Subject: Observation aircraft for our hire fleet

We hire out unmanned aircraft, with or without a crew, to forest fire services and pipeline operators. We need an unarmed, electric fixed-wing observation drone, and would take 200 a year. Hirers are not gentle, so damaged parts must be quick to change.

It should stay up for six hours at 65 km/h, reach 110 km/h, and take gusts of 3.5 g. The payload is up to 2.5 kg of cameras with their mount. We want day and thermal pictures from the horizon ahead to straight below, and out to either side. Take-off mass should be 17 kg. It works from -40 to +50 °C, also in light rain.

There are no runways where we fly. Launch is from our own catapults, which push at up to 6 g on two round lugs, 12 mm in diameter and 178 mm over their tips. It must come down in a rough clearing without more than 12 g on the cameras. No single electrical fault may take away both the steering and the means of landing.

Our launch sites allow a span of 4.5 m. For the road it must come apart into pieces no longer than 2.2 m, and two people should rig it in 15 minutes.

We can pay 20,000 euros for each aircraft without its cameras, and 1,200 euros for a spare wing. Hirers will break wings, so the second figure matters as much as the first.

We know you as a sheet-plastics and light machining shop. You have no laminating room and nobody trained to lay up composites, and we don't want that work bought in at our expense.

---

**What the brief asks in numbers**

I size for the heaviest case: a 2.5 kg head and about 19.2 kg in all, or 188 N. At 3.5 g each wing lifts 330 N. The catapult pushes with 19.2 × 59 = 1,130 N, or 565 N a lug. At 65 km/h the air's pressure is 200 Pa, and at 110 km/h it is 572 Pa.

**1. Six hours set the span**

The span is 4 m and the wing area 1.73 m², so level flight at 65 km/h needs a lift coefficient of 188 / (200 × 1.73) = 0.54. Induced drag is 188² / (200 × π × 4² × 0.85) = 4.1 N. A 3 m wing would raise it to 7.4 N. At 65% drive efficiency that costs about 90 W more, or 530 Wh in six hours. A 4.5 m wing would make panels of 2.21 m, too long for the road.

The battery holds 1,750 Wh at 43.2 V and weighs 6.3 kg. Six hours at 260 W take 1,560 Wh.

**2. A nose that must see, and a tail that must survive landing**

The cameras need the nose, so a propeller there loses. Two motors on the wings would double the drives and put motor leads through joints that are opened every day. One pusher at the tail end is left. Its 440 mm propeller reaches below the belly, so its blades fold back by 80 degrees when the ground pushes them.

A low tailplane would strike first in a clearing. Two panels in a V, each rising 30 degrees, stay clear, and replace the three panels of a conventional tail.

**3. Coming down without a runway**

Skids need a long, clear approach. A 10 m² parachute lowers 188 N at about √(2 × 188 / (1.225 × 0.8 × 10)) = 6.2 m/s. An air cushion under the balance point has 250 mm of stroke. Used fully, it stops the aircraft at a mean of 6.2² / (2 × 0.25) = 77 m/s², so the cameras feel about 9 g.

The bridle's four legs hang on two 12 × 2 mm aluminium tubes. The front one takes 86% of the pull. With 18 mm from leg to support, it reaches 240 MPa at a total of 4.2 kN, 22 times the weight.

The hatches over parachute and cushion each have a tongue at one end and a latch at the other. The latch servo's 1.2 N m gives 50 N at the hook's 24 mm reach. Once free, the hatch leaves on a lanyard.

**4. Wings without lay-up**

A laminated wing would be lighter, but the shop can't make it, and the spare-wing price rules out buying it. So ASA skins are vacuum formed, 1 mm above and 0.8 mm below, over laser-cut ribs and foam webs. Bought carbon tubes carry the bending:

- Joiner, 29.9 × 26 mm: 330 N × 0.85 m = 280 N m over 1,124 mm³, 249 MPa.
- Outer spar, 20 × 18 mm, where it stands alone: 156 N × 0.47 m = 73 N m over 270 mm³, 271 MPa.

Both need a tube with most of its fibre lengthwise.

Between the shop and -40 °C, ASA shrinks about 5 mm a metre more than carbon, nearly 10 mm over a wing. A spar bonded all along would tear its ribs loose or strain the skins. It is bonded at the root rib only, and the other ribs slide on it.

**5. A fuselage of plastic and plywood**

A lug bearing on the 1.2 mm shell alone would press it with 565 / (12 × 1.2) = 39 MPa, close to ASA's yield. So a box of 3 mm varnished birch plywood carries battery, wings, lugs and bridle. The lugs are the ends of one solid 12 mm bar of 6061. Pushed at its tip, 29 mm outside the side plate, it sees 16.4 N m over 170 mm³, 97 MPa.

The two shells are bonded to a strip along each seam, which makes the tail boom a closed tube. They are bonded to only two frames of the plywood box, again because of the cold.

**6. Drives**

| Axis | Needs, about | Has |
|---|---|---|
| Propeller, 2 m/s climb at 7,000 rpm | 1.1 N m | 1.3 N m |
| Aileron, 20 degrees at 110 km/h | 0.5 N m | 1.8 N m |
| Ruddervator, 22 degrees at 110 km/h | 0.13 N m | 1.26 N m |
| Camera roll, out of balance | 0.1 N m | 0.35 N m |
| Camera tilt, out of balance | 0.06 N m | 0.12 N m |

The cameras hang on the pan axis, so pan has little to hold. The whole head rolls without end on two 6805 bearings, and an 18-way slip ring feeds it. Roll carries the view to either side.

The propeller's 280 mm pitch advances 118 km/h at 7,000 rpm. At full tail load, about 15 N m at each root, a milled aluminium V carries the moment from one tail spar to the other.

**7. Power that mustn't fail all at once**

Each side's servos have their own 7.4 V supply. Latches, blower and radio hang on a recovery supply, fed through diodes by the main battery and by a small backup pack, with a fuse for each. A watchdog opens the parachute latch if the autopilot's pulses stop.

The main key switch, in the belly, shuts off the converters. A second one, on the left flank, shuts off the backup pack. On a shared cable, one crush could cut both, so each switch has its own, and the two run more than 60 mm apart.

Looms run aft through 16 mm holes outside the side plates. Wings, tail panels and head each have a keyed plug. A scoop in the belly feeds the avionics' fan, the blower and the motor with air, and drain holes let its rain out.

**Making 200 a year**

- Skins, shells, hatches and lap strips: vacuum formed ASA, then routed. They are open shapes, so the tools stay simple. Injection moulds of this size would not pay.
- Ailerons and ruddervators: extruded ASA, sawn and slotted.
- Frames, ribs and webs: laser-cut plywood, ASA and foam.
- Servo covers, latch mounts and horns: printed. The head's shell is printed in resin.
- Nose ring, roll housing, shaft and motor mount: turned aluminium.
- Bought: tubes, servos, motors, batteries, electronics except the power board, cameras, parachute, cushion and fasteners.

**Assembly and service**

1. Build the deck with its electronics and latches, and bond it with floor and frames between the side plates.
2. Add seam strips, rear frames and tail sockets, then the lower shell.
3. Lay the looms, fit the camera head, and bond and screw on the upper shell.
4. Fit the motor controller from below and the motor from behind. Both come out the same way.
5. Build wings and tail panels, then fit servos, pushrods and covers.
6. To rig, slide each wing over the joiner and fit two R-clips. Each tail panel takes one M3 screw.
7. Load the batteries, parachute and cushion, fit the propeller and check the balance. Turn the backup pack's key first, and see that the radio runs on it alone. Then turn the main key, and put in the motor's safety plug last.

**Check against the brief**

- Take-off mass 17 kg: missed. Head 1.8, battery 6.3, wings 4.8, fuselage 2.2, tail 0.7, propulsion 0.65, recovery 1.25 and electronics 0.8 make 18.5 kg. Formed skins weigh more than a laminate. There is no cheap cure: will the buyer accept 18.5 kg, and 19.2 kg with the heaviest head, plus any battery that six hours turn out to need?
- Six hours: to be tested. At 260 W, 11% is left. That power leaves only some 4 N for all drag besides the induced, which is very little, so the target may well be missed. If the measured drag is higher, each newton needs 18.1 / 0.65 × 6 = 167 Wh, or 0.6 kg, more battery. Each added kilogram brings 2 × 4.1 / 19.2 = 0.43 N of induced drag, so it comes to 0.6 / (1 - 0.6 × 0.43) = 0.8 kg. The bay is full, so it must be redrawn with the balance kept. Take-off mass rises too, so the loads above, reckoned for 19.2 kg, must be worked out again. At -40 °C the battery heaters cut the reserve to an estimated 5%, and the packs must be warm at launch.
- 110 km/h: not shown. The pitch leaves only 7% for slip, and 7,000 rpm takes over 7,000 / 170 = 41 V, which an emptying battery no longer gives. Pitch and motor winding must be worked out again.
- 3.5 g: spars as above, but their tubes' strength isn't given; the maker must state it. The skins should stay smooth to about 4 g; to be tested.
- Payload 2.5 kg: balance not shown. Another 0.7 kg at the dome's centre moves the balance point 0.7 × 482 / 19.2 = 18 mm forward; the range that the tail allows must be worked out. The battery can't be moved for trim, so a head under 1.7 kg must not be flown. Any lighter head is built with ballast round its roll axis, up to that mass. The one drawn weighs 1.8 kg and needs none.
- View: missed for the thermal camera. The day lens is clear from 2 degrees below level, the thermal lens not until more than 20. The joint between the panes also crosses part of the day lens at middle angles, and of the thermal lens at about 65 to 81 degrees down; what that costs their pictures is to be tested. The window's brow must rise until the thermal lens is clear at the horizon too, which takes a longer curved pane. Its inner face is ground for the day camera's rays, and has to be worked out anew so that the added part doesn't blur the thermal picture.
- Catapult: met in size, with 12 mm lugs, 178 mm over the tips. The bar sees 97 MPa and presses each side plate with 565 / (12 × 3) = 16 MPa; the strength of the whole load path is to be tested.
- Landing under 12 g: to be tested, as is the parachute's opening shock. The 9 g is a mean: the cushion's vents must be sized to keep the peak braking under 11 × 9.81 / 77 = 1.4 times its mean.
- Single electrical fault: missed, the rest to be tested. The supplies are laid out for it. Crushing the main switch's cable can stop the converters, and the steering with them, but the backup pack still feeds latches, blower, radio and autopilot. Even at the recovery supply's full 5 A, its 2.5 Ah last 2.5 / 5 = 0.5 hours, far longer than a descent. Crushing the other switch's cable costs only the backup pack. But the main switch's cable shares the left loom with the leads of the cushion's latch and blower, and passes less than 20 mm from the parachute latch's lead. One crush there can take both steering and landing, so that cable needs a way of its own. A dead autopilot also takes the steering, and the watchdog then opens only the parachute; it must release the cushion and start the blower too.
- Cold, heat and rain: to be tested.
- Span and pieces: met, at 4.0 m, with a longest piece of 1.96 m.
- Rigging in 15 minutes: to be tested.
- Quick change of damaged parts: met for wings, winglets, tail panels and motor, which are held by pins or screws. The compass is bonded to the left tip rib, since on the winglet it would have to be changed with it. Missed for the fuselage shells, which are bonded. Would the buyer accept a spare fuselage, changed whole?
- 200 a year: the processes suit it; output is to be tested.
- Prices: not costed. Formed skins, laser-cut ribs and bought tubes serve them, but the aircraft and the spare wing must both be costed before release.

**Next, since the model that follows has none of these changes**

1. Work out the longer curved pane, and draw it with the higher brow. Lead the main switch's cable clear of the latches' and the blower's leads. Have the watchdog work the cushion's latch and blower. They hold up release.
2. Measure the drag, size the battery and its bay, and rework the loads for the new mass. Work out the balance range, the propeller's pitch and the motor's winding. Get the spar tubes' strength from their maker, cost the aircraft and the spare wing, and get the buyer's two answers. All this must also be done before release.

design.py (build123d, millimetres) builds the pieces and their assembly, and ends with product, the parts list, where each made piece names the folder of its shop programs. Its other words: bodies: what moves as one, the first standing still; joins: how the copies of a body hold; joints: a tree, each at 0 in the pose drawn; stops: copies that meet at the end of a range; loops: pins that close a linkage; cables: drawn only; order: each copy with the way it comes from, and how far; show: about six seconds of the product at work; yearly: how many are made in a year; spec: the ratings, loads, sizes and flows of such a product; drives: what moves each axis; tools: tool points with their payload; balances: it walks, flies, swims or balances. Part 1 of 5:

FILE: design.py
"""Unarmed fixed-wing observation drone: 4 m shoulder wing, V-tail, pusher propeller, three-axis camera nose.

Aircraft axes: x toward the left wing tip, y aft, z up from the fuselage axis.
"""
import functools
import math

from build123d import *


GLUE = 0.15  # bond line under a skin
SEAM, BOND = 0.1, GLUE / 2  # a fuselage shell, and a bonded half skin, end this far from their parting plane
SKIRT = 4  # the room inside a half skin runs on past its parting plane
PLY = 3

HULL_WALL = 1.2
FIT = HULL_WALL + GLUE  # the inset of what is bonded to the shell
HULL_LEAN = 0.026  # draft of the flat sides
HULL = [  # station, half width, top, bottom, fullness above and below
    (-246, 66, 66, 66, 2, 2), (-207, 72, 72, 72, 2, 2), (-140, 81, 87, 81, 2.2, 2.7), (-70, 86, 95, 84, 2.3, 3.2),
    (10, 88, 101, 86, 2.5, 3.5), (130, 89, 116, 89, 3.1, 3.7), (300, 89, 116, 95, 3.1, 3.7), (420, 89, 107, 102, 2.8, 3.5),
    (540, 86, 94, 106, 2.4, 3.3), (610, 82, 87, 104, 2.3, 3), (680, 75, 78, 96, 2.2, 2.8), (760, 63, 63, 82, 2.1, 2.5),
    (840, 52, 50, 63, 2, 2.2), (920, 44, 43, 48, 2, 2), (990, 41, 41, 42, 2, 2), (1060, 41, 41, 41, 2, 2), (1314, 41, 41, 41, 2, 2)]
NOSE_Y, TAIL_Y, BOOM_R = HULL[0][0], HULL[-1][0], HULL[-1][1]
AXIS_HEIGHT = max(row[3] for row in HULL)
TRIM_R = 2  # corners of routed openings
HATCH_HALF, HATCH_GAP = 52, 0.8  # half width of the recovery openings; gap round a flush door
BATTERY_HATCH, BATTERY_HATCH_HALF, HATCH_SCREWS = (-212, 52), 56.5, (-202, 46)
LID_T, LID_LAP, GASKET_W, GASKET_T, GASKET_FIT = 2, 6, 4, 2, 1.45  # the two top hatches lap over the shell, on foam tape
DRAINS = (70, 534)
PANEL_Y, PANEL_Z, PANEL_SCREWS = (552, 656), (-30, 32), (565, 643)
SEAM_SCREWS, SEAM_SCREW_Z = (-178, -102, 4, 98, 184, 238, 286, 352, 413, 470, 676, 907, 1070), 3.5
BELLY_SCREWS = ((29, -55), (41.5, 144))
INTAKE_Y, INTAKE_HALVES, INTAKE_LIP_Y, SWITCH_Y, SWITCH_SEAT = 240.5, (34.5, 19), 236, 229, 6
INTAKE_HOOD = [(0, 1, 1), (4, 0.86, 0.8), (7, 0.6, 0.52), (8.5, 0.3, 0.24)]  # under the belly: depth, and the share of the width and of the length
INTAKE_DEEP, INTAKE_WALL, VANE_X, WELL_WALL = 16, 1.4, 8, 1.6
LUG_AT, BAR_D, LUG_TIP = (68, -67), 12, 89
SAFETY_AT, LAMP_AT, BACKUP_SWITCH_AT = (710, -22), (10, 53), (52, 30)
SINK_Y, SINK_TOP, SINK_TIP, SINK_HALF, FIN_PITCH, FIN_T, FINS = (652, 734), -76, -100, 21.8, 8.4, 1.6, 6
SINK_SCREWS = [(side * 2 * FIN_PITCH, y) for y in (657, 729) for side in (1, -1)]  # between the fins
CONTROLLER_SIZE, CONTROLLER_PLUG = (36, 56, 16), (24, 36, 10)
NOSE_SCREW_Y, NOSE_SCREWS = -231, range(-90, 270, 60)
MOUNT_Y, MOUNT_SCREWS = 1267, range(-90, 270, 40)

# Fuselage structure
BAY_HALF = 57
SIDE_Y = (-204, 551)
EAR_Z = (-32, 16)
FLOOR_Z, DECK_Z = -57, -12
FRAMES = {  # front face, and the lowest and highest level between the side plates
    "nose": (-195, -120, 120), "battery": (32, FLOOR_Z + PLY, 50), "launch": (75, -120, DECK_Z), "spar": (168, DECK_Z + PLY, 120),
    "cushion": (211, -120, DECK_Z), "parachute": (420, DECK_Z + PLY, 120), "rear": (541, -120, 120), "cone": (742, -120, 120), "boom": (870, -120, 120)}
BRIDGE_Y, BRIDGE_Z = 58, (63, 80)
TRAY_TABS, CREEP = (20, 30), 3  # room for the shell to shrink in the cold
FLOOR_TABS, DECK_TABS = ((-80, -50), (4, 26)), ((105, 140), (255, 290), (350, 385), (465, 500))
SIDE_WINDOWS = [(-172, -118, -34, 34), (-102, 16, -38, 56), (42, 69, 4, 52), (86, 160, 2, 36), (90, 156, -66, -30), (176, 203, -62, -24),
                (226, 312, -74, -26), (326, 410, -78, -26), (434, 528, -78, -26), (226, 352, 8, 74), (434, 528, 8, 56)]
LOOM_AT, LOOM_HOLE = (71, -19), 16
STRIP_Y, STRIP_W, STRIP_T, BOSS_T = (-222, 1260), 14, 3, 6  # the lap behind the shells' seam
BEARER_T = 8
BATTERY_SIZE, BATTERY_Y, BATTERY_R, STRAP_Y, STRAP_W, STRAP_T, LOOP_Y = (108, 222, 108), -80.5, 12, (-103, -15), 25, 1.5, -76
TOP_ROW_Y, TOP_ROW_Z, OUTLET_AT, OUTLET_SIZE, LINER_T, LINER_LAP = -116, 75, (26, -42), (12, 20, 10), 5, 3
BACKUP_SIZE, BACKUP_Y, BACKUP_PLUG, BACKUP_PLUG_Y, BACKUP_LEAD_Y = (70, 20, 38), 55, (8, 12, 10), 66, 48
NEST_T, NEST_WALL, NEST_SQUEEZE, HEATER_T, BACKUP_R = 20, 10, 0.6, 0.4, 6  # the foam round the backup pack, in two layers
BATTERY_PLUG, BATTERY_PLUG_AT, FLANGE_T, FLANGE_SCREWS, CAMERA_PLUG, CAMERA_PLUG_AT = (11, 21, 20), (-28, 85.5), 2, (-14, 14), (7, 12, 14), (-5, -22)
BOARD_Y, BOARD_SIDE, BOARD_TAIL, BOARD_PITCH, BOARD_T, SPACER, POST, COVER_POST = 86, 96, 30, 84, 1.6, 6, 30, 26
BOARD_REST = (26, 67)  # a post at each side under the rear sockets, against the push of their plugs
TRAY_T, COOLER_Y, COOLER_SIZE, COOLER_BASE, COOLER_FINS, COOLER_FIN_T = 2, 113, (61, 40, 12), 2, 11, 1  # the finned sink under the radio and the video computer
FAN_SIZE, FAN_Z, FAN_BORE, FAN_PITCH, AIR_SLOT = (40, 40, 10), 27, 36, 32, (216, 228)
BLOWER_AT, BLOWER_D, NOSE_LEAD_AT = (-26, -46), 40, (64.5, -19)
BOARD_PLUGS = {  # the power board's sockets, from the middle of its holes
    "battery": (-25, -41), "autopilot": (-19, 0), "radio": (7.5, 0), "video": (23, 0), "lamp": (30, -42), "camera": (41, -20), "backup switch": (41, -5), "left tail": (41, 10),
    "left wing": (41, 26), "right wing": (-41, -26), "right tail": (-41, -10), "motor controller": (-41, 2), "backup": (-35.5, 73.5), "backup heater": (-23.5, 74),
    "main switch": (-8.5, 74), "fan": (4, 74), "blower": (14, 74), "cushion latch": (25.5, 74), "parachute latch": (38.5, 74)}

# Recovery. The aircraft balances at about y = 152, and at 145 with the parachute out; the cushion's bay lies under that point.
# It hangs from two bars on four legs that meet just ahead of it, so that it comes down about 1.3 degrees nose up
BRIDLE_Y, BRIDLE_Z, BRIDLE_X, BRIDLE_W, BRIDLE_BORE, BRIDLE_APEX = (84, 404), 70, 33, 15, 8, (130, 670)
BRIDLE_LEGS = [round(math.dist((BRIDLE_X, y, BRIDLE_Z), (0, *BRIDLE_APEX))) for y in BRIDLE_Y]
PAD_T, BAG_Y, BAG_TOP, BAG_HALF, BAG_TAIL, PILOT_TOP, LEG_Z, LINK_Y = 6, (230, 374), 92, 49, (40, 390, 78), 104, 100, 335
DOORS = {"parachute": (1, "spar", "parachute", (68, 413), 200), "cushion": (-1, "cushion", "launch", (75, 214), 600)}  # side, latch frame, tongue frame, opening, lanyard
SPINE_T, TONGUE_DEEP, TONGUE_L, TONGUE_H, SPINE_SEAT = 6, 8, 5, 8, 98
CATCH_DEEP, HOOK_REACH, HOOK_X, LATCH_SWING, LATCH_OFF = 9, 24, 4, 60, 14

HALF_SPAN, KINK_X, WING_Z = 2000, 670, 70
ROOT_EDGES, TIP_EDGES = (10, 505), (60, 370)
WING_WALL, EDGE_HALF = {1: 1, -1: 0.8}, 1.1
# Aerofoil side: nose height, shoulder, the flat's lead and where it begins, and the flat's slope; in chords
WING_FOIL = {1: (0.04, (0.14, 0.078), 0.42, 0.72, 0.128), -1: (0.02, (0.04, 0.028), 0.17, 0.35, 0.035)}
WINGLET_T, TIP_RIB_T, RIB_T = 3, 8, 2
SKIN_TIP = HALF_SPAN - WINGLET_T - 0.2
LIP_X, ROOT_GAP = 57, 1
ROOT_RIB_X, ROOT_RIB_T = 86, 6
INNER_RIBS, OUTER_RIBS, HINGE_RIBS = (276, 472, 668), (850, 990), (1124, 1320, 1516, 1712, 1908)
SPAR_Y, SPAR_Z = 150, 8
INNER_SPAR, OUTER_SPAR, JOINER = (32, 30, 86, 856), (20, 18, 700, 1930), (29.9, 26, 400)
SPAR_RINGS, SPAR_RING_L = (400.5, 704, 838), 16
ROOT_PINS, ROOT_PIN_Z, ROOT_PIN_D, PLUG_AT, SERVO_PLUG = (108, 380), 6, 8, (200, 9), (5, 8, 12)
WING_WEBS = {112: HINGE_RIBS[2], 178: HINGE_RIBS[3], 240: HINGE_RIBS[1], 302: HINGE_RIBS[3], 368: HINGE_RIBS[0]}  # station: the rib that it ends on
WEB_ROOT, WEB_T, WEB_NOTCH = 125, 3, 9
LAP_T, WING_LAP, TAIL_LAP = 0.7, 8, 6  # the strips behind the leading edges' seams
AILERON_DEPTH, HORN_X = 72, 1499
COVER_AT, COVER_SKEW, COVER_PITCH, PLUG_COVER_OFF, PLUG_COVER_PITCH = (-15.5, -5.5), 3.3, (58, 61), -97.5, (83, 61)
COVER_EDGE, COVER_GAP, COVER_T, COVER_R = 4.5, 0.5, 1, 3
WINGLET = [(137, 30), (285, 138), (346, 136), (343, 4)]
WINGLET_SCREWS, ANTENNA_SCREWS = ((160, 8), (292, 4)), ((298, 61), (304, 86))
PROBE_X, LIGHT_AT, COAX_AT = 284, (1866, 184), (1984, 284)
COMPASS_SIZE, COMPASS_AT = (24, 12, 6), (118, 4)  # on the left tip rib, 2 m from the battery and the motor's leads
COMPASS_X = HALF_SPAN - WINGLET_T - TIP_RIB_T - COMPASS_SIZE[2]

# Tail
TAIL_RISE, TAIL_EDGES, TAIL_WALL = 30, (972, 1228), 0.75
TAIL_FOIL = (0.026, (0.06, 0.041), 0.17, 0.3, 0.054)
TAIL_ROOT, TAIL_TIP = 42.3, 514
TAIL_RIBS, TAIL_RIB_T, TAIL_WEBS = (45, 86, 289.5, 493), 1.5, (1044, 1132)
TAIL_SKIN_TIP = TAIL_RIBS[-1] + TAIL_RIB_T / 2
TAIL_SPAR_Y, TAIL_PIN_Y, TAIL_LEAD_Y, TAIL_SPAR_END, TAIL_SPAR_TIP, TAIL_LOCK_R, FERRULE_NOSE = 1030, 1140, 1102, 8, 499, 15, 13
SOCKET_ARM, SOCKET_HALF, SOCKET_T, SOCKET_R = 36, 7, 15, 7  # the metal V that joins the two tail spars
RUDDER_DEPTH, RUDDER_HORN, RUDDER_END, RUDDER_CORNER = 48, 185, 508, 12
TAIL_COVER_AT, TAIL_COVER_PITCH, BULGE = (18, -12), (62, 63), 4

HINGE_ROD, FLAP_WALL, FLAP_SLOT, FLAP_GAP, HINGE_LIP, PIN_PLAY = 3, 0.8, 6, 1.2, 4.5, 0.03
HINGE_BUSH = (4.5, HINGE_ROD + PIN_PLAY, 3)  # bonded into its rib with the aileron's rod in it, which lines it up
HORN_HOLE, SERVO_ARM, ARM_X, LINK_PIN = (-12, -14), 13, 4, 2
CLEVIS_W, PIN_GROOVE, PIN_LENGTH, CLIP_T = 6, (1.5, 6.1, 6.55), 7.3, 0.4  # a clevis pin's groove, for a DIN 6799 clip: diameter, from and to
SERVO_CASE, SERVO_SHAFT_Y, SERVO_LUGS, LUG_T = (34, 30, 15), 7.5, ((-17, -26.5), (-17, 11.5)), 1.5

# Camera head
HEAD_Y, HEAD_R, HEAD_WALL, HEAD_REAR = -330, 72, 2.4, -250
BAND_R, BAND_HALF, BAND_TOP, BAND_END, PANE_T, PANE_REAR = 67.5, 25, 20, 80, 2, -254
GLAZING_T, PANE_GAP = 1, 0.8  # the panes float on elastic tape, since the shell shrinks 0.4 mm more than they do in the cold
# A curved pane of even thickness would be a cylinder lens. So between its lands the inner face is ground to a thickness that has no power for the day camera's
# rays, and that bends them no more than the flat pane does where the two meet: its crest, the angle of that, and its square and cubic terms
PANE_FIGURE, PANE_LAND = (1.5, 53, -0.3, 0.1), (2, 1.7)  # the lands: wide at the sides, and in degrees at the brow
HEAD_PLATE_Y, HEAD_PLATE_T, HEAD_SCREWS = -261, 5, (50, 130, 230, 310)
TILT_POSE = 50
FORK_HALF, FORK_T, FORK_R, CRADLE_X, CRADLE_TOP, CRADLE_R, CRADLE_T = 50, 3, 18, (-40, 34), 46, 17, 2
DISC_MOTOR_D, DISC_MOTOR_L, DISC_MOTOR_CIRCLE = 36, 14, 24
# Both cameras hang under the tilt axis, the day camera so far that it looks level under the window's brow
DAY_CAMERA, DAY_LENS, DAY_Z, THERMAL_CAMERA, THERMAL_LENS, THERMAL_Z, BRACKET_X = (40, 52, 32), (24, 8), -35, (32, 34, 21), (18, 14), -8, 20
CAMERA_SCREWS = [(y, z) for z in (DAY_Z, THERMAL_Z) for y in (-10, 10)]
FLANGE_CIRCLE, HOUSING_CIRCLE, ROLL_COVER_CIRCLE, CONTROLLER_X, CONTROLLER_Z = 36, 82, 65, 28, 37
ROLL_BEARINGS, ROLL_MOTOR_Y, ROLL_NUT_Y, ROLL_COVER_Y, ROLL_COVER_T = (-250, -239), -229, -218, -208, 2

# Propulsion
MOTOR_Y, MOTOR_D, MOTOR_CIRCLE, YOKE_Y, YOKE_T, YOKE_W = 1276, 50, 30, 1352, 13, 20
MOUNT_VENTS, VENT_D, MOTOR_PLUG_D = 54, 15, 12  # the circle of the air holes, in the lowest of which the motor's socket stands
MOTOR_SPACER = (9, 4.3, 4)  # of glass epoxy: they keep the motor's heat out of its mount, and let the air at its base
PROP_PITCH, BLADE_X, BLADE_ROOT, BLADE_FOLD, YOKE_SCREW_X = 280, 25, 8, 80, 8.5
BLADE = [(16, 13, 6), (40, 24, 4.6), (70, 33, 3.8), (105, 34, 3), (145, 27, 2.3), (180, 17, 1.6), (195, 8, 1.2)]  # from the pin: chord, thickness


# Lines of the fuselage and the aerofoils

@functools.cache
def girth(y):
    """Half width, top, bottom and fullness at a station, on fair curves through the rows."""
    y = min(y, TAIL_Y)
    rates = [[(v - u) / (b[0] - a[0]) for u, v in zip(a[1:], b[1:])] for a, b in zip(HULL, HULL[1:])]
    slopes = [rates[0], *([2 * p * q / (p + q) if p * q > 0 else 0 for p, q in zip(a, b)] for a, b in zip(rates, rates[1:])), [0] * 5]
    k = max(i for i, row in enumerate(HULL[:-1]) if row[0] <= max(y, NOSE_Y))
    step = HULL[k + 1][0] - HULL[k][0]
    t = (y - HULL[k][0]) / step
    return tuple((1 + 2 * t) * (1 - t) ** 2 * a + t * (1 - t) ** 2 * step * p + t * t * (3 - 2 * t) * b + t * t * (t - 1) * step * q
                 for a, b, p, q in zip(HULL[k][1:], HULL[k + 1][1:], slopes[k], slopes[k + 1]))


def half_girth(y, side, inset):
    width, top, bottom, above, below = girth(y)
    high, full = (top, above) if side > 0 else (bottom, below)
    return width - inset, high - inset, full, HULL_LEAN * min(1, 2 * (full - 2))


def solve(function, low, high):
    """Where a rising function passes zero."""
    for _ in range(40):
        middle = (low + high) / 2
        low, high = (middle, high) if function(middle) < 0 else (low, middle)
    return middle


def hull_x(y, z, inset=0):
    width, high, full, lean = half_girth(y, 1 if z >= 0 else -1, inset)
    return (width - lean * abs(z)) * max(1 - (abs(z) / high) ** full, 0) ** (1 / full)


def hull_z(y, x, side, inset=0):
    return side * solve(lambda z: abs(x) - hull_x(y, side * z, inset), 0, half_girth(y, side, inset)[1])


def hull_arch(y, side, inset, foot=0):
    """Points (x, z) over the upper or lower half of a section."""
    width, high, full, lean = half_girth(y, side, inset)
    points = []
    for k in range(21):
        c, s = math.cos(k * math.pi / 20), abs(math.sin(k * math.pi / 20))
        r = (abs(c) ** full + s ** full) ** (-1 / full)
        points.append(((width - lean * high * r * s) * r * c, side * (foot + (high - foot) * r * s)))
    return points


def foil_poles(foil, edges, side, inset=0):
    """Poles (y, z) of an aerofoil side's curved front, then the end of its flat at the trailing edge."""
    nose, (shoulder_y, shoulder_z), lead, flat, slope = foil
    front, chord = edges[0], edges[1] - edges[0]
    poles = [(front + inset, BOND), (front + inset, nose * chord - 0.55 * inset),
             (front + shoulder_y * chord + 0.3 * inset, shoulder_z * chord + EDGE_HALF - 1.15 * inset),
             *((y, EDGE_HALF - inset + slope * (edges[1] - y)) for y in (front + lead * chord, front + flat * chord, edges[1] - inset))]
    return [(y, side * z) for y, z in poles]


def foil_z(foil, edges, side, y, inset=0):
    *curve, end = foil_poles(foil, edges, side, inset)
    if y >= curve[-1][0]:
        return end[1] + side * foil[4] * (end[0] - y)
    point = lambda t, axis: sum(math.comb(4, k) * t ** k * (1 - t) ** (4 - k) * pole[axis] for k, pole in enumerate(curve))
    return point(solve(lambda t: point(t, 0) - y, 0, 1), 1)


def wing_edges(x):
    part = max(x - KINK_X, 0) / (HALF_SPAN - KINK_X)
    return tuple(root + part * (tip - root) for root, tip in zip(ROOT_EDGES, TIP_EDGES))


def wing_z(x, y, side, inset=0):
    return foil_z(WING_FOIL[side], wing_edges(x), side, y, inset)


def root_line(side):
    """The edge (x, y) at which a wing skin clears the fuselage."""
    stations = [ROOT_EDGES[0] + part * (ROOT_EDGES[1] - ROOT_EDGES[0]) for part in (0, 0.02, 0.05, 0.1, 0.17, 0.25, 0.35, 0.45, 0.55, 0.65, 0.75, 0.88, 1)]
    level = lambda y: WING_Z + (wing_z(0, y, 1, WING_WALL[1]) if side > 0 else wing_z(0, y, -1))
    least = lambda y: BATTERY_HATCH_HALF + LID_LAP + 2 * ROOT_GAP if y < BATTERY_HATCH[1] + 2 * LID_LAP else LIP_X
    points = [(max(hull_x(y, level(y)) + ROOT_GAP * (2 if side > 0 else 0.8), least(y)), y) for y in stations]
    return [(points[0][0] + 4.5, points[0][1] - 4), *points[(side < 0):-1], (points[-1][0], points[-1][1] + 4)]


# Places

def along(at, way):
    """A place whose z axis points that way."""
    return Plane(origin=at, z_dir=way).location


def way(place, local=(0, 0, 1)):
    return tuple((place * Pos(local)).position - place.position)


def opposite(place, flip="y"):
    """The same place on the right side, for a piece that is symmetric across its own axis `flip`."""
    mirrored = lambda v, sign=1: Vector(-v[0], v[1], v[2]) * sign
    return Plane(origin=mirrored(tuple(place.position)), x_dir=mirrored(way(place, (1, 0, 0)), -1 if flip == "x" else 1),
                 z_dir=mirrored(way(place), -1 if flip == "z" else 1)).location


def pair(places, flip="y"):
    """The left side's places, then the right side's."""
    places = places if isinstance(places, list) else [places]
    return places + [opposite(place, flip) for place in places]


def polar(radius, angle):
    return radius * math.cos(math.radians(angle)), radius * math.sin(math.radians(angle))


def bolt_circle(diameter, count=4, start=45):
    return [polar(diameter / 2, start + k * 360 / count) for k in range(count)]


def corners(pitch, centre=(0, 0)):
    return [(centre[0] + a * pitch[0] / 2, centre[1] + b * pitch[1] / 2) for b in (-1, 1) for a in (-1, 1)]


def on_flank(y, z, side=1, level=False, proud=0.12):
    """A place on the fuselage's side, square to the skin or level."""
    normal = Vector(1, (hull_x(y - 1, z) - hull_x(y + 1, z)) / 2, 0 if level else (hull_x(y, z - 0.5) - hull_x(y, z + 0.5)))
    place = along((hull_x(y, z), y, z), normal.normalized()) * Pos(0, 0, proud)
    return place if side > 0 else opposite(place)


def on_crown(x, y, side, proud=0.12):
    """A place on the fuselage's back (side 1) or belly, square to the skin."""
    slopes = [(hull_z(y - dy, x - dx, side) - hull_z(y + dy, x + dx, side)) / 2 for dx, dy in ((1, 0), (0, 1))]
    return along((x, y, hull_z(y, x, side)), Vector(*slopes, 1).normalized() * side) * Pos(0, 0, proud)


def on_ring(y, angle, radius=None, proud=0.12):
    """A place on a round part of the fuselage or head, square to the skin."""
    slope = 0 if radius else (girth(y - 1)[0] - girth(y + 1)[0]) / 2
    (x, z), (u, v) = polar(radius or girth(y)[0], angle), polar(1, angle)
    return along((x, y, z), Vector(u, slope, v).normalized()) * Pos(0, 0, proud)


AFT = Rot(-90, 0, 0)  # a round piece's z axis along the fuselage
SIDEWAYS = Plane.YZ.location  # a flat piece drawn in (y, z)
WING = Pos(0, 0, WING_Z)
TAIL = Rot(0, -TAIL_RISE, 0)
HEAD = Pos(0, HEAD_Y, 0)
TILT = HEAD * Rot(TILT_POSE, 0, 0)
SWEEP = math.degrees(math.atan((ROOT_EDGES[1] - TIP_EDGES[1]) / (HALF_SPAN - KINK_X)))


class Control:
    """A control surface with its linkage, on the left side. `hinge` lies on the hinge line at the horn: x outboard, y aft along the flat underside."""

    def __init__(self, panel, horn_x, edge, sweep, depth, slopes, servo_y, servo_z, servo_side, wall):
        self.ledge = wall + GLUE
        above, below = (math.degrees(math.atan(slope / math.cos(math.radians(sweep)))) for slope in slopes)
        self.half_angle = (above + below) / 2
        self.length = depth * math.cos(math.radians(sweep))
        self.nose = polar(self.length, self.half_angle)[1] + EDGE_HALF
        self.level = (slopes[0] - slopes[1]) * depth / 2
        self.plan = Pos(horn_x, edge - depth, 0) * Rot(0, 0, -sweep)
        self.in_panel = self.plan * Pos(0, 0, self.level) * Rot(below, 0, 0)
        self.hinge = panel * self.in_panel
        self.under = self.hinge * Pos(0, 0, -self.nose)
        self.cover = self.under * Pos(0, servo_y, 0)
        self.cover_plan = self.plan * Pos(0, polar(servo_y, below)[0] + polar(self.nose, below)[1], 0)
        self.servo_in_cover = Pos(servo_side * ARM_X, 0, servo_z) * Rot(0, 180 * (servo_side > 0), 0)
        self.servo = self.cover * self.servo_in_cover
        self.output = self.cover * Pos(servo_side * ARM_X, 0, servo_z) * Rot(0, 0, 180 * (servo_side > 0))
        self.lugs = [(servo_side * (ARM_X - x), y, servo_z) for x, y in SERVO_LUGS]
        run, fall = HORN_HOLE[0] - servo_y, HORN_HOLE[1] - (servo_z - SERVO_ARM)
        self.link_length = math.hypot(run, fall)
        self.link = self.cover * Pos(0, 0, servo_z - SERVO_ARM) * Rot(math.degrees(math.atan2(fall, run)), 0, 0)
        self.link_end = self.link * Pos(0, self.link_length, 0) * Rot(0, 0, 180)

    def both_flaps(self):
        return [self.hinge, opposite(self.hinge * Rot(-self.half_angle, 0, 0), "z") * Rot(self.half_angle, 0, 0)]


AILERON = Control(WING, HORN_X, wing_edges(HORN_X)[1], SWEEP, AILERON_DEPTH, (WING_FOIL[1][4], WING_FOIL[-1][4]), -104, 9.5, -1, WING_WALL[-1])
RUDDER = Control(TAIL, RUDDER_HORN, TAIL_EDGES[1], 0, RUDDER_DEPTH, (TAIL_FOIL[4], TAIL_FOIL[4]), -80, 4.5, 1, TAIL_WALL)
SERVO_COVER = Pos(*COVER_AT) * Rot(0, 0, COVER_SKEW)
PLUG_COVER = SERVO_COVER * Pos(PLUG_COVER_OFF, 0)
on_hinge = lambda x: (x - HORN_X) / math.cos(math.radians(SWEEP))
AILERON_ENDS = (on_hinge(HINGE_RIBS[0] + RIB_T / 2 + FLAP_GAP), on_hinge(HINGE_RIBS[-1] - RIB_T / 2 - FLAP_GAP))
AILERON_SLOTS = [on_hinge(x) for x in HINGE_RIBS[1:-1]]
RUDDER_ENDS = (TAIL_RIBS[1] + TAIL_RIB_T / 2 + FLAP_GAP - RUDDER_HORN, RUDDER_END - RUDDER_HORN)
RUDDER_SLOTS = [x - RUDDER_HORN for x in TAIL_RIBS[2:]]


class Door:
    """A recovery hatch, held by a latch at one end and a tongue at the other. Unlatched, it is pushed right off and hangs on a lanyard.

    Its sizes hold in `place`, where z points out of the fuselage and y toward the tongue.
    """

    def __init__(self, name):
        self.side, latch, tongue, self.opening, self.travel = DOORS[name]
        self.place = Rot(180 * (self.side < 0), 0, 0)
        faces = lambda frame: sorted(self.side * y for y in (FRAMES[frame][0], FRAMES[frame][0] + PLY))
        self.wall, self.heel = faces(latch)[1], faces(tongue)[0]
        self.under = -GASKET_FIT if self.side > 0 else HULL_WALL
        self.slot = round(self.skin(self.heel)) - TONGUE_DEEP
        self.catch = (self.wall + LATCH_OFF, round(self.skin(self.wall + LATCH_OFF)) - CATCH_DEEP)
        self.pivot = (self.catch[0], self.catch[1] - HOOK_REACH)
        self.eye = (self.heel - 30, self.slot)
        self.servo = self.place * Plane(origin=(HOOK_X + PLY + ARM_X, *self.pivot), x_dir=(-1, 0, 0), z_dir=(0, 1, 0)).location
        self.hook = self.place * Pos(HOOK_X, *self.pivot) * SIDEWAYS
        self.away = way(self.place, (0, *polar(1, 135)))

    def skin(self, y, inset=0):
        return half_girth(self.side * y, self.side, inset)[1]


CHUTE, CUSHION = Door("parachute"), Door("cushion")
SEAM_PLACES = [on_flank(y, SEAM_SCREW_Z, level=True, proud=0.16) for y in SEAM_SCREWS]
PANEL_PLACES = [on_flank(y, SEAM_SCREW_Z, level=True) for y in PANEL_SCREWS]
BELLY_PLACES = [on_crown(side * x, y, -1) for x, y in BELLY_SCREWS for side in (1, -1)]
HATCH_PLACES = [on_crown(0, y, 1) for y in HATCH_SCREWS]
NOSE_PLACES = [on_ring(NOSE_SCREW_Y, angle) for angle in NOSE_SCREWS]
MOUNT_PLACES = [on_ring(MOUNT_Y, angle) for angle in MOUNT_SCREWS]
HEAD_PLACES = [on_ring(HEAD_PLATE_Y + HEAD_PLATE_T / 2, angle, HEAD_R, 0) for angle in HEAD_SCREWS]
SAFETY_PLACE, LAMP_PLACE, BACKUP_SWITCH_PLACE = on_flank(*SAFETY_AT, -1), on_flank(*LAMP_AT, -1), on_flank(*BACKUP_SWITCH_AT)
LOCK_PLACES, LOCK_WAY = pair(TAIL * along((TAIL_LOCK_R, TAIL_SPAR_Y, -SOCKET_HALF), (0, 0, -1))), BOOM_R - SOCKET_HALF


def bore(*holes):
    """Drills the piece being built. Each hole is a place on its face, a diameter and a depth."""
    if holes:
        add([Solid.make_cylinder(d / 2, depth + 2, Plane(place * Pos(0, 0, -depth))) for place, d, depth in holes], mode=Mode.SUBTRACT)


# Fuselage skin

def hull_section(y, side, inset):
    points = [Vector(x, y, z) for x, z in hull_arch(y, side, inset, SEAM)]
    _, high, _, lean = half_girth(y, side, inset)
    rise = high * math.pi / 20
    arch = Edge.make_spline(points, [Vector(-lean, 0, side) * rise, Vector(-lean, 0, -side) * rise], parameters=list(range(21)), scale=False)
    skirt = [points[-1] + Vector(-0.3, 0, -side * SKIRT), points[0] + Vector(0.3, 0, -side * SKIRT)] if inset else []
    foot = [points[-1], *skirt, points[0]]
    return Wire([arch, *(Edge.make_line(a, b) for a, b in zip(foot, foot[1:]))])


def hull(side, inset=0, span=(NOSE_Y, TAIL_Y)):
    """The upper (1) or lower half of the fuselage as a solid; with an inset, the room inside it, which runs past both ends."""
    first, last = (span[0] - 6, span[1] + 6) if inset else span
    steps = round((span[1] - span[0]) / 30)
    stations = sorted([*range(steps + 1), 0.2, 0.55, 1.5, steps - 0.55, steps - 0.2])
    return Solid.make_loft([hull_section(first + (last - first) * k / steps, side, inset) for k in stations])


def hatch_opening(span, half=HATCH_HALF, grow=0):
    with BuildSketch() as opening:
        with Locations((0, sum(span) / 2)):
            RectangleRounded(2 * (half + grow), span[1] - span[0] + 2 * grow, TRIM_R + grow)
    return opening.sketch


def top_openings():
    return hatch_opening(BATTERY_HATCH, BATTERY_HATCH_HALF) + hatch_opening(CHUTE.opening)


def belly_openings():
    front, rear = CUSHION.opening  # the door leaves at 45 degrees, so the gap behind it is wider by its thickness
    return hatch_opening((front, rear + HULL_WALL)) + intake_outline() + sink_opening()


def intake_outline():
    with BuildSketch() as outline:
        with Locations((0, INTAKE_Y)):
            Ellipse(*(half + GLUE for half in INTAKE_HALVES))
    return outline.sketch


def sink_opening(grow=0):
    with BuildSketch() as opening:
        with Locations((0, sum(SINK_Y) / 2)):
            RectangleRounded(2 * (SINK_HALF + 1 + grow), SINK_Y[1] - SINK_Y[0] + 2 * (1 + grow), TRIM_R + grow)
    return opening.sketch


def side_opening(grow):
    with BuildPart() as opening:
        with Locations((-80, sum(PANEL_Y) / 2, sum(PANEL_Z) / 2)):
            Box(30, PANEL_Y[1] - PANEL_Y[0] + 2 * grow, PANEL_Z[1] - PANEL_Z[0] + 2 * grow)
    return opening.part


def shell_holes(side):
    """Place, diameter and depth of each drilled hole of the upper or lower shell."""
    holes = [(place, 3.4, 4) for place in NOSE_PLACES] + [(place, 2.9, 4) for place in MOUNT_PLACES]
    holes = [hole for hole in holes if hole[0].position.Z * side > 0]
    across = lambda y, z, d: [(place, d, 44) for place in pair(along((92, y, z), (1, 0, 0)))]
    if side < 0:
        holes += [(place, 3.2, 4) for place in BELLY_PLACES[:2]] + across(*LUG_AT, BAR_D + 2) + [(SAFETY_PLACE, 14.5, 5)]
        return holes + [(place * Pos(0, 0, LOCK_WAY), 6.5, 10) for place in LOCK_PLACES] + [(on_crown(0, y, -1), 3, 4) for y in DRAINS]
    holes += [(place, 2.5, 4) for place in pair(SEAM_PLACES)] + [(place, 8.2, 5) for place in (LAMP_PLACE, BACKUP_SWITCH_PLACE)]
    holes += across(SPAR_Y, WING_Z + SPAR_Z, INNER_SPAR[0] + 1) + across(PLUG_AT[0], WING_Z + PLUG_AT[1], 14.5)
    holes += [hole for y in ROOT_PINS for hole in across(y, WING_Z + ROOT_PIN_Z, 12)]
    return holes + [(place, d, 6) for y, d in ((TAIL_SPAR_Y, 10.5), (TAIL_LEAD_Y, 8), (TAIL_PIN_Y, 4.5)) for place in pair(on_ring(y, TAIL_RISE))]


def make_upper_shell():
    with BuildPart() as shell:
        add(hull(1))
        add(hull(1, HULL_WALL), mode=Mode.SUBTRACT)
        extrude(top_openings(), amount=130, mode=Mode.SUBTRACT)
        add(side_opening(HATCH_GAP), mode=Mode.SUBTRACT)
        bore(*shell_holes(1))
    return shell.part


def make_lower_shell():
    with BuildPart() as shell:
        add(hull(-1))
        add(hull(-1, HULL_WALL), mode=Mode.SUBTRACT)
        extrude(belly_openings(), amount=130, dir=(0, 0, -1), mode=Mode.SUBTRACT)
        add(side_opening(HATCH_GAP), mode=Mode.SUBTRACT)
        bore(*shell_holes(-1))
    return shell.part


def lid_lines(side, inset, span):
    return hull(side, inset, (span[0] - 3 * LID_LAP, span[1] + 3 * LID_LAP))


def hatch(side, span, half, lap, under, thickness, holes=()):
    """A lid that laps over its opening or, with a negative lap, lies in it. `under` is the inset of its inner face."""
    with BuildPart() as lid:
        add(lid_lines(side, under - thickness, span))
        add(lid_lines(side, under, span), mode=Mode.SUBTRACT)
        with Locations((0, sum(span) / 2, 0)):
            Box(2 * (half + lap), span[1] - span[0] + 2 * lap, 300, mode=Mode.INTERSECT)
        bore(*holes)
    return lid.part


HATCH_SEATS = [place * Pos(0, 0, GASKET_FIT + LID_T) for place in HATCH_PLACES]
BATTERY_HATCH_HOLES, DOOR_HOLES = [(place, 3.4, 4) for place in HATCH_SEATS], [(place, 3.2, 4) for place in BELLY_PLACES[2:]]


def make_battery_hatch():
    return hatch(1, BATTERY_HATCH, BATTERY_HATCH_HALF, LID_LAP, -GASKET_FIT, LID_T, BATTERY_HATCH_HOLES)


def make_parachute_hatch():
    return hatch(1, CHUTE.opening, HATCH_HALF, LID_LAP, CHUTE.under, LID_T)


def make_cushion_door():
    return hatch(-1, CUSHION.opening, HATCH_HALF, -HATCH_GAP, CUSHION.under, HULL_WALL, DOOR_HOLES)


def gasket(span, half):
    """Foam tape round a top opening, at its free thickness."""
    margin = (LID_LAP - GASKET_W) / 2
    with BuildPart() as tape:
        add(lid_lines(1, -GASKET_T, span))
        add(lid_lines(1, -0.04, span), mode=Mode.SUBTRACT)
        extrude(hatch_opening(span, half, margin + GASKET_W) - hatch_opening(span, half, margin), amount=130, mode=Mode.INTERSECT)
    return tape.part


def strip_x(y, z=STRIP_W / 2):
    """The outer face of a seam strip."""
    return hull_x(y, z, FIT + SEAM)


def strip_section(y, back):
    """A seam strip's section, or with `back` that of the room behind it."""
    outer, inner = ([Vector(strip_x(y, z) - inset, y, z) for z in (-STRIP_W / 2, 0, STRIP_W / 2)] for inset in (0, STRIP_T))
    if back:
        run = inner[1].X - back
        rest = [inner[2], Vector(back, y, STRIP_W / 2 + 2 * run), Vector(back, y, -STRIP_W / 2 - 2 * run), inner[0]]
        return Wire([Edge.make_three_point_arc(*inner), *(Edge.make_line(a, b) for a, b in zip(rest, rest[1:]))])
    return Wire([Edge.make_three_point_arc(*outer), Edge.make_line(outer[2], inner[2]), Edge.make_three_point_arc(*inner[::-1]), Edge.make_line(inner[0], outer[0])])


def strip_loft(back=None):
    first, last = (STRIP_Y[0] - 24, STRIP_Y[1] + 40) if back else STRIP_Y
    return Solid.make_loft([strip_section(first + (last - first) * k / 50, back) for k in range(51)])


def strip_holes(left):
    return [(place, 1.7, STRIP_T + 3) for place in SEAM_PLACES + ([] if left else PANEL_PLACES)]


def seam_strip(left):
    """Bonded to both shells, which it makes one tube."""
    with BuildPart() as strip:
        add(strip_loft())
        bore(*strip_holes(left))
        if not left:
            mirror(about=Plane.YZ, mode=Mode.REPLACE)
    return strip.part


def make_left_seam_strip():
    return seam_strip(True)


def make_right_seam_strip():
    return seam_strip(False)


def flank(inset):
    """The right side of the fuselage round the panel, as a solid."""
    sections = []
    for k in range(7):
        y = PANEL_Y[0] - 8 + k * (PANEL_Y[1] - PANEL_Y[0] + 16) / 6
        points = [Vector(-hull_x(y, z, inset), y, z) for z in range(PANEL_Z[0] - 6, PANEL_Z[1] + 9, 8)]
        back = [points[-1], Vector(-60, y, points[-1].Z + 2 + inset), Vector(-60, y, points[0].Z - 2 - inset), points[0]]
        sections.append(Wire([Edge.make_spline(points), *(Edge.make_line(a, b) for a, b in zip(back, back[1:]))]))
    return Solid.make_loft(sections)


def make_side_panel():
    with BuildPart() as panel:
        add(side_opening(0))
        add(flank(0), mode=Mode.INTERSECT)
        add(flank(HULL_WALL), mode=Mode.SUBTRACT)
        bore(*((opposite(place), 2.5, 4) for place in PANEL_PLACES))
    return panel.part


# Wing and tail skins

def foil_section(foil, edges, side, x, inset):
    *curve, end = (Vector(x, y, z) for y, z in foil_poles(foil, edges, side, inset))
    foot = [Vector(x, end.Y + 0.3, -side * SKIRT), Vector(x, curve[0].Y - 0.3, -side * SKIRT)] if inset else [Vector(x, end.Y, side * BOND)]
    corner = [end] if inset else [end + (curve[-1] - end).normalized() * 0.7, Vector(x, end.Y, side * 0.4)]
    lines = [curve[-1], *corner, *foot, curve[0]]
    return Wire([Edge.make_bezier(*curve), *(Edge.make_line(a, b) for a, b in zip(lines, lines[1:]))])


def wing_half(side, inset=0):
    """The upper (1) or lower half of the left wing as a solid; with an inset, the room inside it."""
    past = 6 * bool(inset)
    return Solid.make_loft([foil_section(WING_FOIL[side], wing_edges(x), side, x, inset) for x in (LIP_X - 2 - past, KINK_X, SKIN_TIP + past)], ruled=True)


def tail_half(side, inset=0):
    past = 6 * bool(inset)
    return Solid.make_loft([foil_section(TAIL_FOIL, TAIL_EDGES, side, x, inset) for x in (TAIL_ROOT - past, TAIL_SKIN_TIP + past)], ruled=True)


def cover_size(pitch, grow=0):
    return pitch[0] + 2 * (COVER_EDGE + grow), pitch[1] + 2 * (COVER_EDGE + grow), COVER_R + grow


def wing_trims(side, left):
    """What is routed out of a left wing skin, in plan."""
    hinge_y = lambda x: wing_edges(x)[1] - AILERON_DEPTH - HINGE_LIP
    inner, outer = HINGE_RIBS[0] + RIB_T / 2, HINGE_RIBS[-1] - RIB_T / 2
    with BuildSketch() as trims:
        with BuildLine():
            edge = root_line(side)
            Spline(*edge)
            Polyline(edge[-1], (40, edge[-1][1]), (40, edge[0][1]), edge[0])
        make_face()
        with BuildSketch(mode=Mode.PRIVATE) as notch:
            Polygon((inner, hinge_y(inner)), (outer, hinge_y(outer)), (outer, wing_edges(outer)[1] + 8), (inner, wing_edges(inner)[1] + 8), align=None)
            fillet(notch.vertices(), TRIM_R)
        add(notch.sketch)
        if left:
            with Locations((PROBE_X, ROOT_EDGES[0] - 3)):
                RectangleRounded(8.4, 11, TRIM_R)
        if side < 0:
            for place, pitch in ((SERVO_COVER, COVER_PITCH), (PLUG_COVER, PLUG_COVER_PITCH)):
                with Locations(AILERON.cover_plan * place):
                    RectangleRounded(*cover_size(pitch, COVER_GAP))
    return trims.sketch


def wing_holes(side, left):
    x, y = COAX_AT if side > 0 else LIGHT_AT
    return [(along((x, y, wing_z(x, y, side)), (0, 0, side)), 4 if side > 0 else 20.5, 4)] if left or side > 0 else []


def wing_skin(side, left):
    with BuildPart() as skin:
        add(wing_half(side))
        add(wing_half(side, WING_WALL[side]), mode=Mode.SUBTRACT)
        extrude(wing_trims(side, left), amount=50, both=True, mode=Mode.SUBTRACT)
        bore(*wing_holes(side, left))
        if not left:
            mirror(about=Plane.YZ, mode=Mode.REPLACE)
    return skin.part


def make_left_upper_wing_skin():
    return wing_skin(1, True)


def make_left_lower_wing_skin():
    return wing_skin(-1, True)


def make_right_upper_wing_skin():
    return wing_skin(1, False)


def make_right_lower_wing_skin():
    return wing_skin(-1, False)


def tail_trims(side):
    """What is routed out of a left tail skin, in plan."""
    root = TAIL_RIBS[1] + TAIL_RIB_T / 2
    with BuildSketch() as trims:
        with Locations((root, TAIL_EDGES[1] - RUDDER_DEPTH - HINGE_LIP)):
            RectangleRounded(TAIL_SKIN_TIP - root + 8, RUDDER_DEPTH + HINGE_LIP + 8, TRIM_R, align=Align.MIN)
        if side < 0:
            with Locations(RUDDER.cover_plan * Pos(*TAIL_COVER_AT)):
                RectangleRounded(*cover_size(TAIL_COVER_PITCH, COVER_GAP))
    return trims.sketch


def tail_skin(side, left):
    with BuildPart() as skin:
        add(tail_half(side))
        add(tail_half(side, TAIL_WALL), mode=Mode.SUBTRACT)
        extrude(tail_trims(side), amount=30, both=True, mode=Mode.SUBTRACT)
        if not left:
            mirror(about=Plane.YZ, mode=Mode.REPLACE)
    return skin.part


def make_left_upper_tail_skin():
    return tail_skin(1, True)


def make_left_lower_tail_skin():
    return tail_skin(-1, True)


def make_right_upper_tail_skin():
    return tail_skin(1, False)


def make_right_lower_tail_skin():
    return tail_skin(-1, False)


def foil_outline(foils, edges, end, insets=None):
    """A whole aerofoil in (y, z), cut off square at the station `end`."""
    insets = insets or {1: 0, -1: 0}
    nose = edges[0] + max(insets.values())
    with BuildSketch() as outline:
        with BuildLine():
            sides = [foil_poles(foils[side], edges, side, insets[side])[:-1] for side in (1, -1)]
            for poles in sides:
                Bezier((nose, 0), (nose, poles[1][1]), *poles[2:])
            Polyline(sides[0][-1], *((end, foil_z(foils[side], edges, side, end, insets[side])) for side in (1, -1)), sides[1][-1])
        make_face()
    return outline.sketch


def make_winglet():
    edges = wing_edges(HALF_SPAN)
    with BuildPart() as winglet:
        with BuildSketch() as plate:
            Polygon(*WINGLET[::-1], (WINGLET[0][0] + 4, 4), align=None)
            fillet(plate.vertices().sort_by(Axis.Y)[-2:], 6)
            add(foil_outline(WING_FOIL, edges, edges[1]))
            with Locations(*WINGLET_SCREWS):
                Circle(1.6, mode=Mode.SUBTRACT)
            with Locations(*ANTENNA_SCREWS):
                Circle(1.35, mode=Mode.SUBTRACT)
        extrude(amount=WINGLET_T / 2, both=True)
    return winglet.part


def make_tail_tip():
    end = TAIL_EDGES[1] - RUDDER_DEPTH - HINGE_LIP
    with BuildPart() as tip:
        for turn in (0, 25, 50, 72):
            full, out = polar(1, turn)
            foil = (TAIL_FOIL[0] * full, (TAIL_FOIL[1][0], TAIL_FOIL[1][1] * full), *TAIL_FOIL[2:4], TAIL_FOIL[4] * full)
            with BuildSketch(Plane.XY.offset(out * (TAIL_TIP - TAIL_SKIN_TIP))):
                add(foil_outline({1: foil, -1: foil}, (TAIL_EDGES[0] + 40 * (1 - full), TAIL_EDGES[1]), end))
        loft()
        for level, share, front in ((-1, 0.84, 984), (9, 0.7, 990), (17, 0.04, 1004)):  # hollow, under a ridge that prints without support
            stations = [(y, share * foil_z(TAIL_FOIL, TAIL_EDGES, 1, y - 12 * (y == front))) for y in (front, 1015, TAIL_SPAR_Y + 5, end - 25)]
            with BuildSketch(Plane.XY.offset(level)):
                Polygon(*((y, -z) for y, z in stations), *stations[::-1], align=None)
        loft(ruled=True, mode=Mode.SUBTRACT)
    return tip.part

def flap_profile(control):
    """The extruded section of an aileron or ruddervator, flat side down, about its hinge line."""
    half = lambda y: EDGE_HALF + (control.length - y) * math.tan(math.radians(control.half_angle))
    tangent = polar(control.nose, 90 - control.half_angle)
    last = solve(lambda y: FLAP_WALL + 0.8 - half(y), 0, control.length)
    web = last / 2
    with BuildSketch() as profile:
        with Locations(Rot(0, 0, -control.half_angle)):
            Circle(control.nose)
            Polygon((tangent[0], -tangent[1]), (control.length, -EDGE_HALF), (control.length, EDGE_HALF), tangent, align=None)
            Circle(HINGE_ROD / 2 + 0.1, mode=Mode.SUBTRACT)
            if control.nose > 5:
                SlotArc(Edge.make_circle((control.nose + HINGE_ROD / 2) / 2, start_angle=105, end_angle=255), control.nose - HINGE_ROD / 2 - 2.2, mode=Mode.SUBTRACT)
            for a, b in ((HINGE_ROD, web), (web + FLAP_WALL, last)):
                Polygon((a, FLAP_WALL - half(a)), (b, FLAP_WALL - half(b)), (b, half(b) - FLAP_WALL), (a, half(a) - FLAP_WALL), align=None, mode=Mode.SUBTRACT)
    return profile.sketch


def flap_trims(control, slots, corner=None):
    """What is milled out of a flap, in plan: a slot for each hinge rib, and the round of its tip."""
    with BuildSketch() as trims:
        with Locations(*((x, -3) for x in slots)):
            SlotOverall(22, FLAP_SLOT, rotation=90)
        if corner:
            centre = (corner - RUDDER_CORNER, control.length - RUDDER_CORNER + 0.5)
            with BuildSketch(mode=Mode.PRIVATE) as waste:
                with Locations(centre):
                    Rectangle(RUDDER_CORNER + 8, RUDDER_CORNER + 8, align=Align.MIN)
                    Circle(RUDDER_CORNER + 0.2, mode=Mode.SUBTRACT)
            add(waste.sketch)
    return trims.sketch


def flap(control, ends, mitre, trims):
    lean = math.tan(math.radians(mitre))
    with BuildPart() as surface:
        with BuildSketch(Plane.YZ.offset(ends[0] - 20)):
            add(flap_profile(control))
        extrude(amount=ends[1] - ends[0] + 40)
        with BuildSketch():
            Polygon(*((x - lean * y, y) for x, y in ((ends[0], -20), (ends[1], -20), (ends[1], 90), (ends[0], 90))), align=None)
        extrude(amount=20, both=True, mode=Mode.INTERSECT)
        extrude(trims, amount=20, both=True, mode=Mode.SUBTRACT)
    return surface.part


def make_aileron():
    return flap(AILERON, AILERON_ENDS, SWEEP, flap_trims(AILERON, AILERON_SLOTS))


def make_ruddervator():
    return flap(RUDDER, RUDDER_ENDS, 0, flap_trims(RUDDER, RUDDER_SLOTS, RUDDER_ENDS[1]))


HORN_HOLES = [(along((1.5, *HORN_HOLE), (1, 0, 0)), LINK_PIN + PIN_PLAY, 3.6)]


def make_horn():
    with BuildPart() as horn:
        with Locations((0, 12, 0)):
            Box(12, 22, 1.8, align=(Align.CENTER, Align.CENTER, Align.MAX))
        with BuildSketch(Plane.YZ):
            Polygon((1, -1), (HORN_HOLE[0] - 2.2, HORN_HOLE[1] + 2), (HORN_HOLE[0] + 1, HORN_HOLE[1] - 2.8), (20, -1), align=None)
            with Locations(HORN_HOLE):
                Circle(3)
        extrude(amount=1.5, both=True)
        bore(*HORN_HOLES)
    return horn.part


def servo_cover(control, place, pitch, bulge, left):
    """A flush cover that carries its servo on two posts."""
    floor = control.ledge - bulge
    with BuildPart() as cover:
        with BuildSketch(Plane.XY.offset(control.ledge - COVER_T)):
            with Locations(place):
                RectangleRounded(*cover_size(pitch))
                with Locations(*corners(pitch)):
                    Circle(1.25, mode=Mode.SUBTRACT)
        extrude(amount=COVER_T)
        if bulge:
            for inset, top, mode in ((0, control.ledge - COVER_T, Mode.ADD), (1.3, control.ledge, Mode.SUBTRACT)):
                with BuildSketch(Plane.XY.offset(top)):
                    with Locations((TAIL_COVER_AT[0], -7.5)):
                        RectangleRounded(56 - 2 * inset, 57 - 2 * inset, 6 - inset)
                extrude(amount=-bulge, taper=35, mode=mode)
        with BuildSketch(Plane.XY.offset(floor - 0.1)):
            with Locations(*(lug[:2] for lug in control.lugs)):
                Rectangle(9, 7)
        extrude(amount=control.lugs[0][2] - LUG_T / 2 - floor + 0.1)
        bore(*((Pos(x, y, z - LUG_T / 2), 1.7, 6) for x, y, z in control.lugs))
        with BuildSketch():
            with Locations((0, 5)):
                RectangleRounded(9.6, 36, 2)
        extrude(amount=8, both=True, mode=Mode.SUBTRACT)
        if not left:
            mirror(about=Plane.YZ, mode=Mode.REPLACE)
    return cover.part


def make_left_servo_cover():
    return servo_cover(AILERON, SERVO_COVER, COVER_PITCH, 0, True)


def make_right_servo_cover():
    return servo_cover(AILERON, SERVO_COVER, COVER_PITCH, 0, False)


def make_left_tail_cover():
    return servo_cover(RUDDER, Pos(*TAIL_COVER_AT), TAIL_COVER_PITCH, BULGE, True)


def make_right_tail_cover():
    return servo_cover(RUDDER, Pos(*TAIL_COVER_AT), TAIL_COVER_PITCH, BULGE, False)


def make_plug_cover():
    with BuildPart() as cover:
        with BuildSketch():
            RectangleRounded(*cover_size(PLUG_COVER_PITCH))
            with Locations(*corners(PLUG_COVER_PITCH)):
                Circle(1.25, mode=Mode.SUBTRACT)
        extrude(amount=COVER_T)
    return cover.part


def cover_frame(covers, span, depth):
    """A ledge bonded inside the skin, with a boss behind each cover screw."""
    with BuildPart() as frame:
        with BuildSketch():
            with Locations((sum(span) / 2, 0)):
                RectangleRounded(span[1] - span[0], depth, 3)
            for x, pitch in covers:
                with Locations((x, 0)):
                    RectangleRounded(pitch[0] + 4, pitch[1] + 4, 2, mode=Mode.SUBTRACT)
        extrude(amount=1.6)
        with BuildSketch():
            with Locations(*(spot for x, pitch in covers for spot in corners(pitch, (x, 0)))):
                Circle(3.5)
        extrude(amount=6)
        with Locations(*((*spot, 6) for x, pitch in covers for spot in corners(pitch, (x, 0)))):
            Hole(0.95)
    return frame.part


def make_wing_cover_frame():
    return cover_frame([(0, COVER_PITCH), (PLUG_COVER_OFF, PLUG_COVER_PITCH)], (-148.5, 39.5), 82)


def make_tail_cover_frame():
    return cover_frame([(0, TAIL_COVER_PITCH)], (-41, 41), 82)


# Camera head skin, about the centre of its dome

def band(radius):
    """The side view (y, z) of all that lies inside the window band."""
    chin = polar(radius, 180 + BAND_END)
    brow = Vector(polar(radius, 180 + BAND_TOP))
    crown = brow + Vector(polar(120, 90 + BAND_TOP))
    with BuildSketch() as outline:
        with BuildLine():
            ThreePointArc(brow, polar(radius, 180 + (BAND_TOP + BAND_END) / 2), chin)
            Polyline(chin, (100, chin[1]), (100, crown.Y), crown, brow)
        make_face()
    return outline.sketch


def capsule(radius, band_radius, past=0):
    with BuildPart() as body:
        with BuildSketch():
            with BuildLine():
                CenterArc((0, 0), radius, -90, 90)
                Polyline((radius, 0), (radius, HEAD_REAR - HEAD_Y + past), (0, HEAD_REAR - HEAD_Y + past), (0, -radius))
            make_face()
        revolve(axis=Axis.Y)
        with BuildSketch(Plane.YZ):
            add(band(band_radius))
        extrude(amount=80, both=True, mode=Mode.INTERSECT)
    return body.part


def pane(outer, inner, half, curved, flat, trim=0):
    """A strip of the window band between two radii: its curved part, its flat part or both."""
    chin = polar(BAND_R, 180 + BAND_END)
    start, end = 180 + BAND_TOP + trim, 180 + BAND_END - PANE_GAP * (not flat)
    with BuildPart() as strip:
        with BuildSketch(Plane.YZ):
            if curved:
                with BuildLine():
                    arcs = [CenterArc((0, 0), radius, start, end - start) for radius in (outer, inner)]
                    Line(arcs[0] @ 0, arcs[1] @ 0)
                    Line(arcs[0] @ 1, arcs[1] @ 1)
                make_face()
            if flat:
                front = polar(inner, end)[0] + 0.1 if not curved else polar(outer, end)[0]
                with Locations((front, chin[1] + BAND_R - outer)):
                    Rectangle(PANE_REAR - HEAD_Y - trim - front, outer - inner, align=Align.MIN)
        extrude(amount=half, both=True)
    return strip.part


LEDGE_R = BAND_R - PANE_T - GLAZING_T


def make_head_shell():
    with BuildPart() as shell:
        add(capsule(HEAD_R, BAND_R))
        add(capsule(HEAD_R - HEAD_WALL, LEDGE_R - 1.7, 1), mode=Mode.SUBTRACT)
        add(pane(BAND_R + 1, LEDGE_R, BAND_HALF - 0.5, True, True), mode=Mode.SUBTRACT)
        add(pane(BAND_R, BAND_R - 6, BAND_HALF - 3, True, True, 2.5), mode=Mode.SUBTRACT)
        bore(*((HEAD.inverse() * place, 2.9, 4) for place in HEAD_PLACES))
    return shell.part


def pane_thickness(angle):
    crest, at, square, cube = PANE_FIGURE
    off = math.radians(angle - at)
    return crest * (1 + square * off ** 2 + cube * off ** 3)
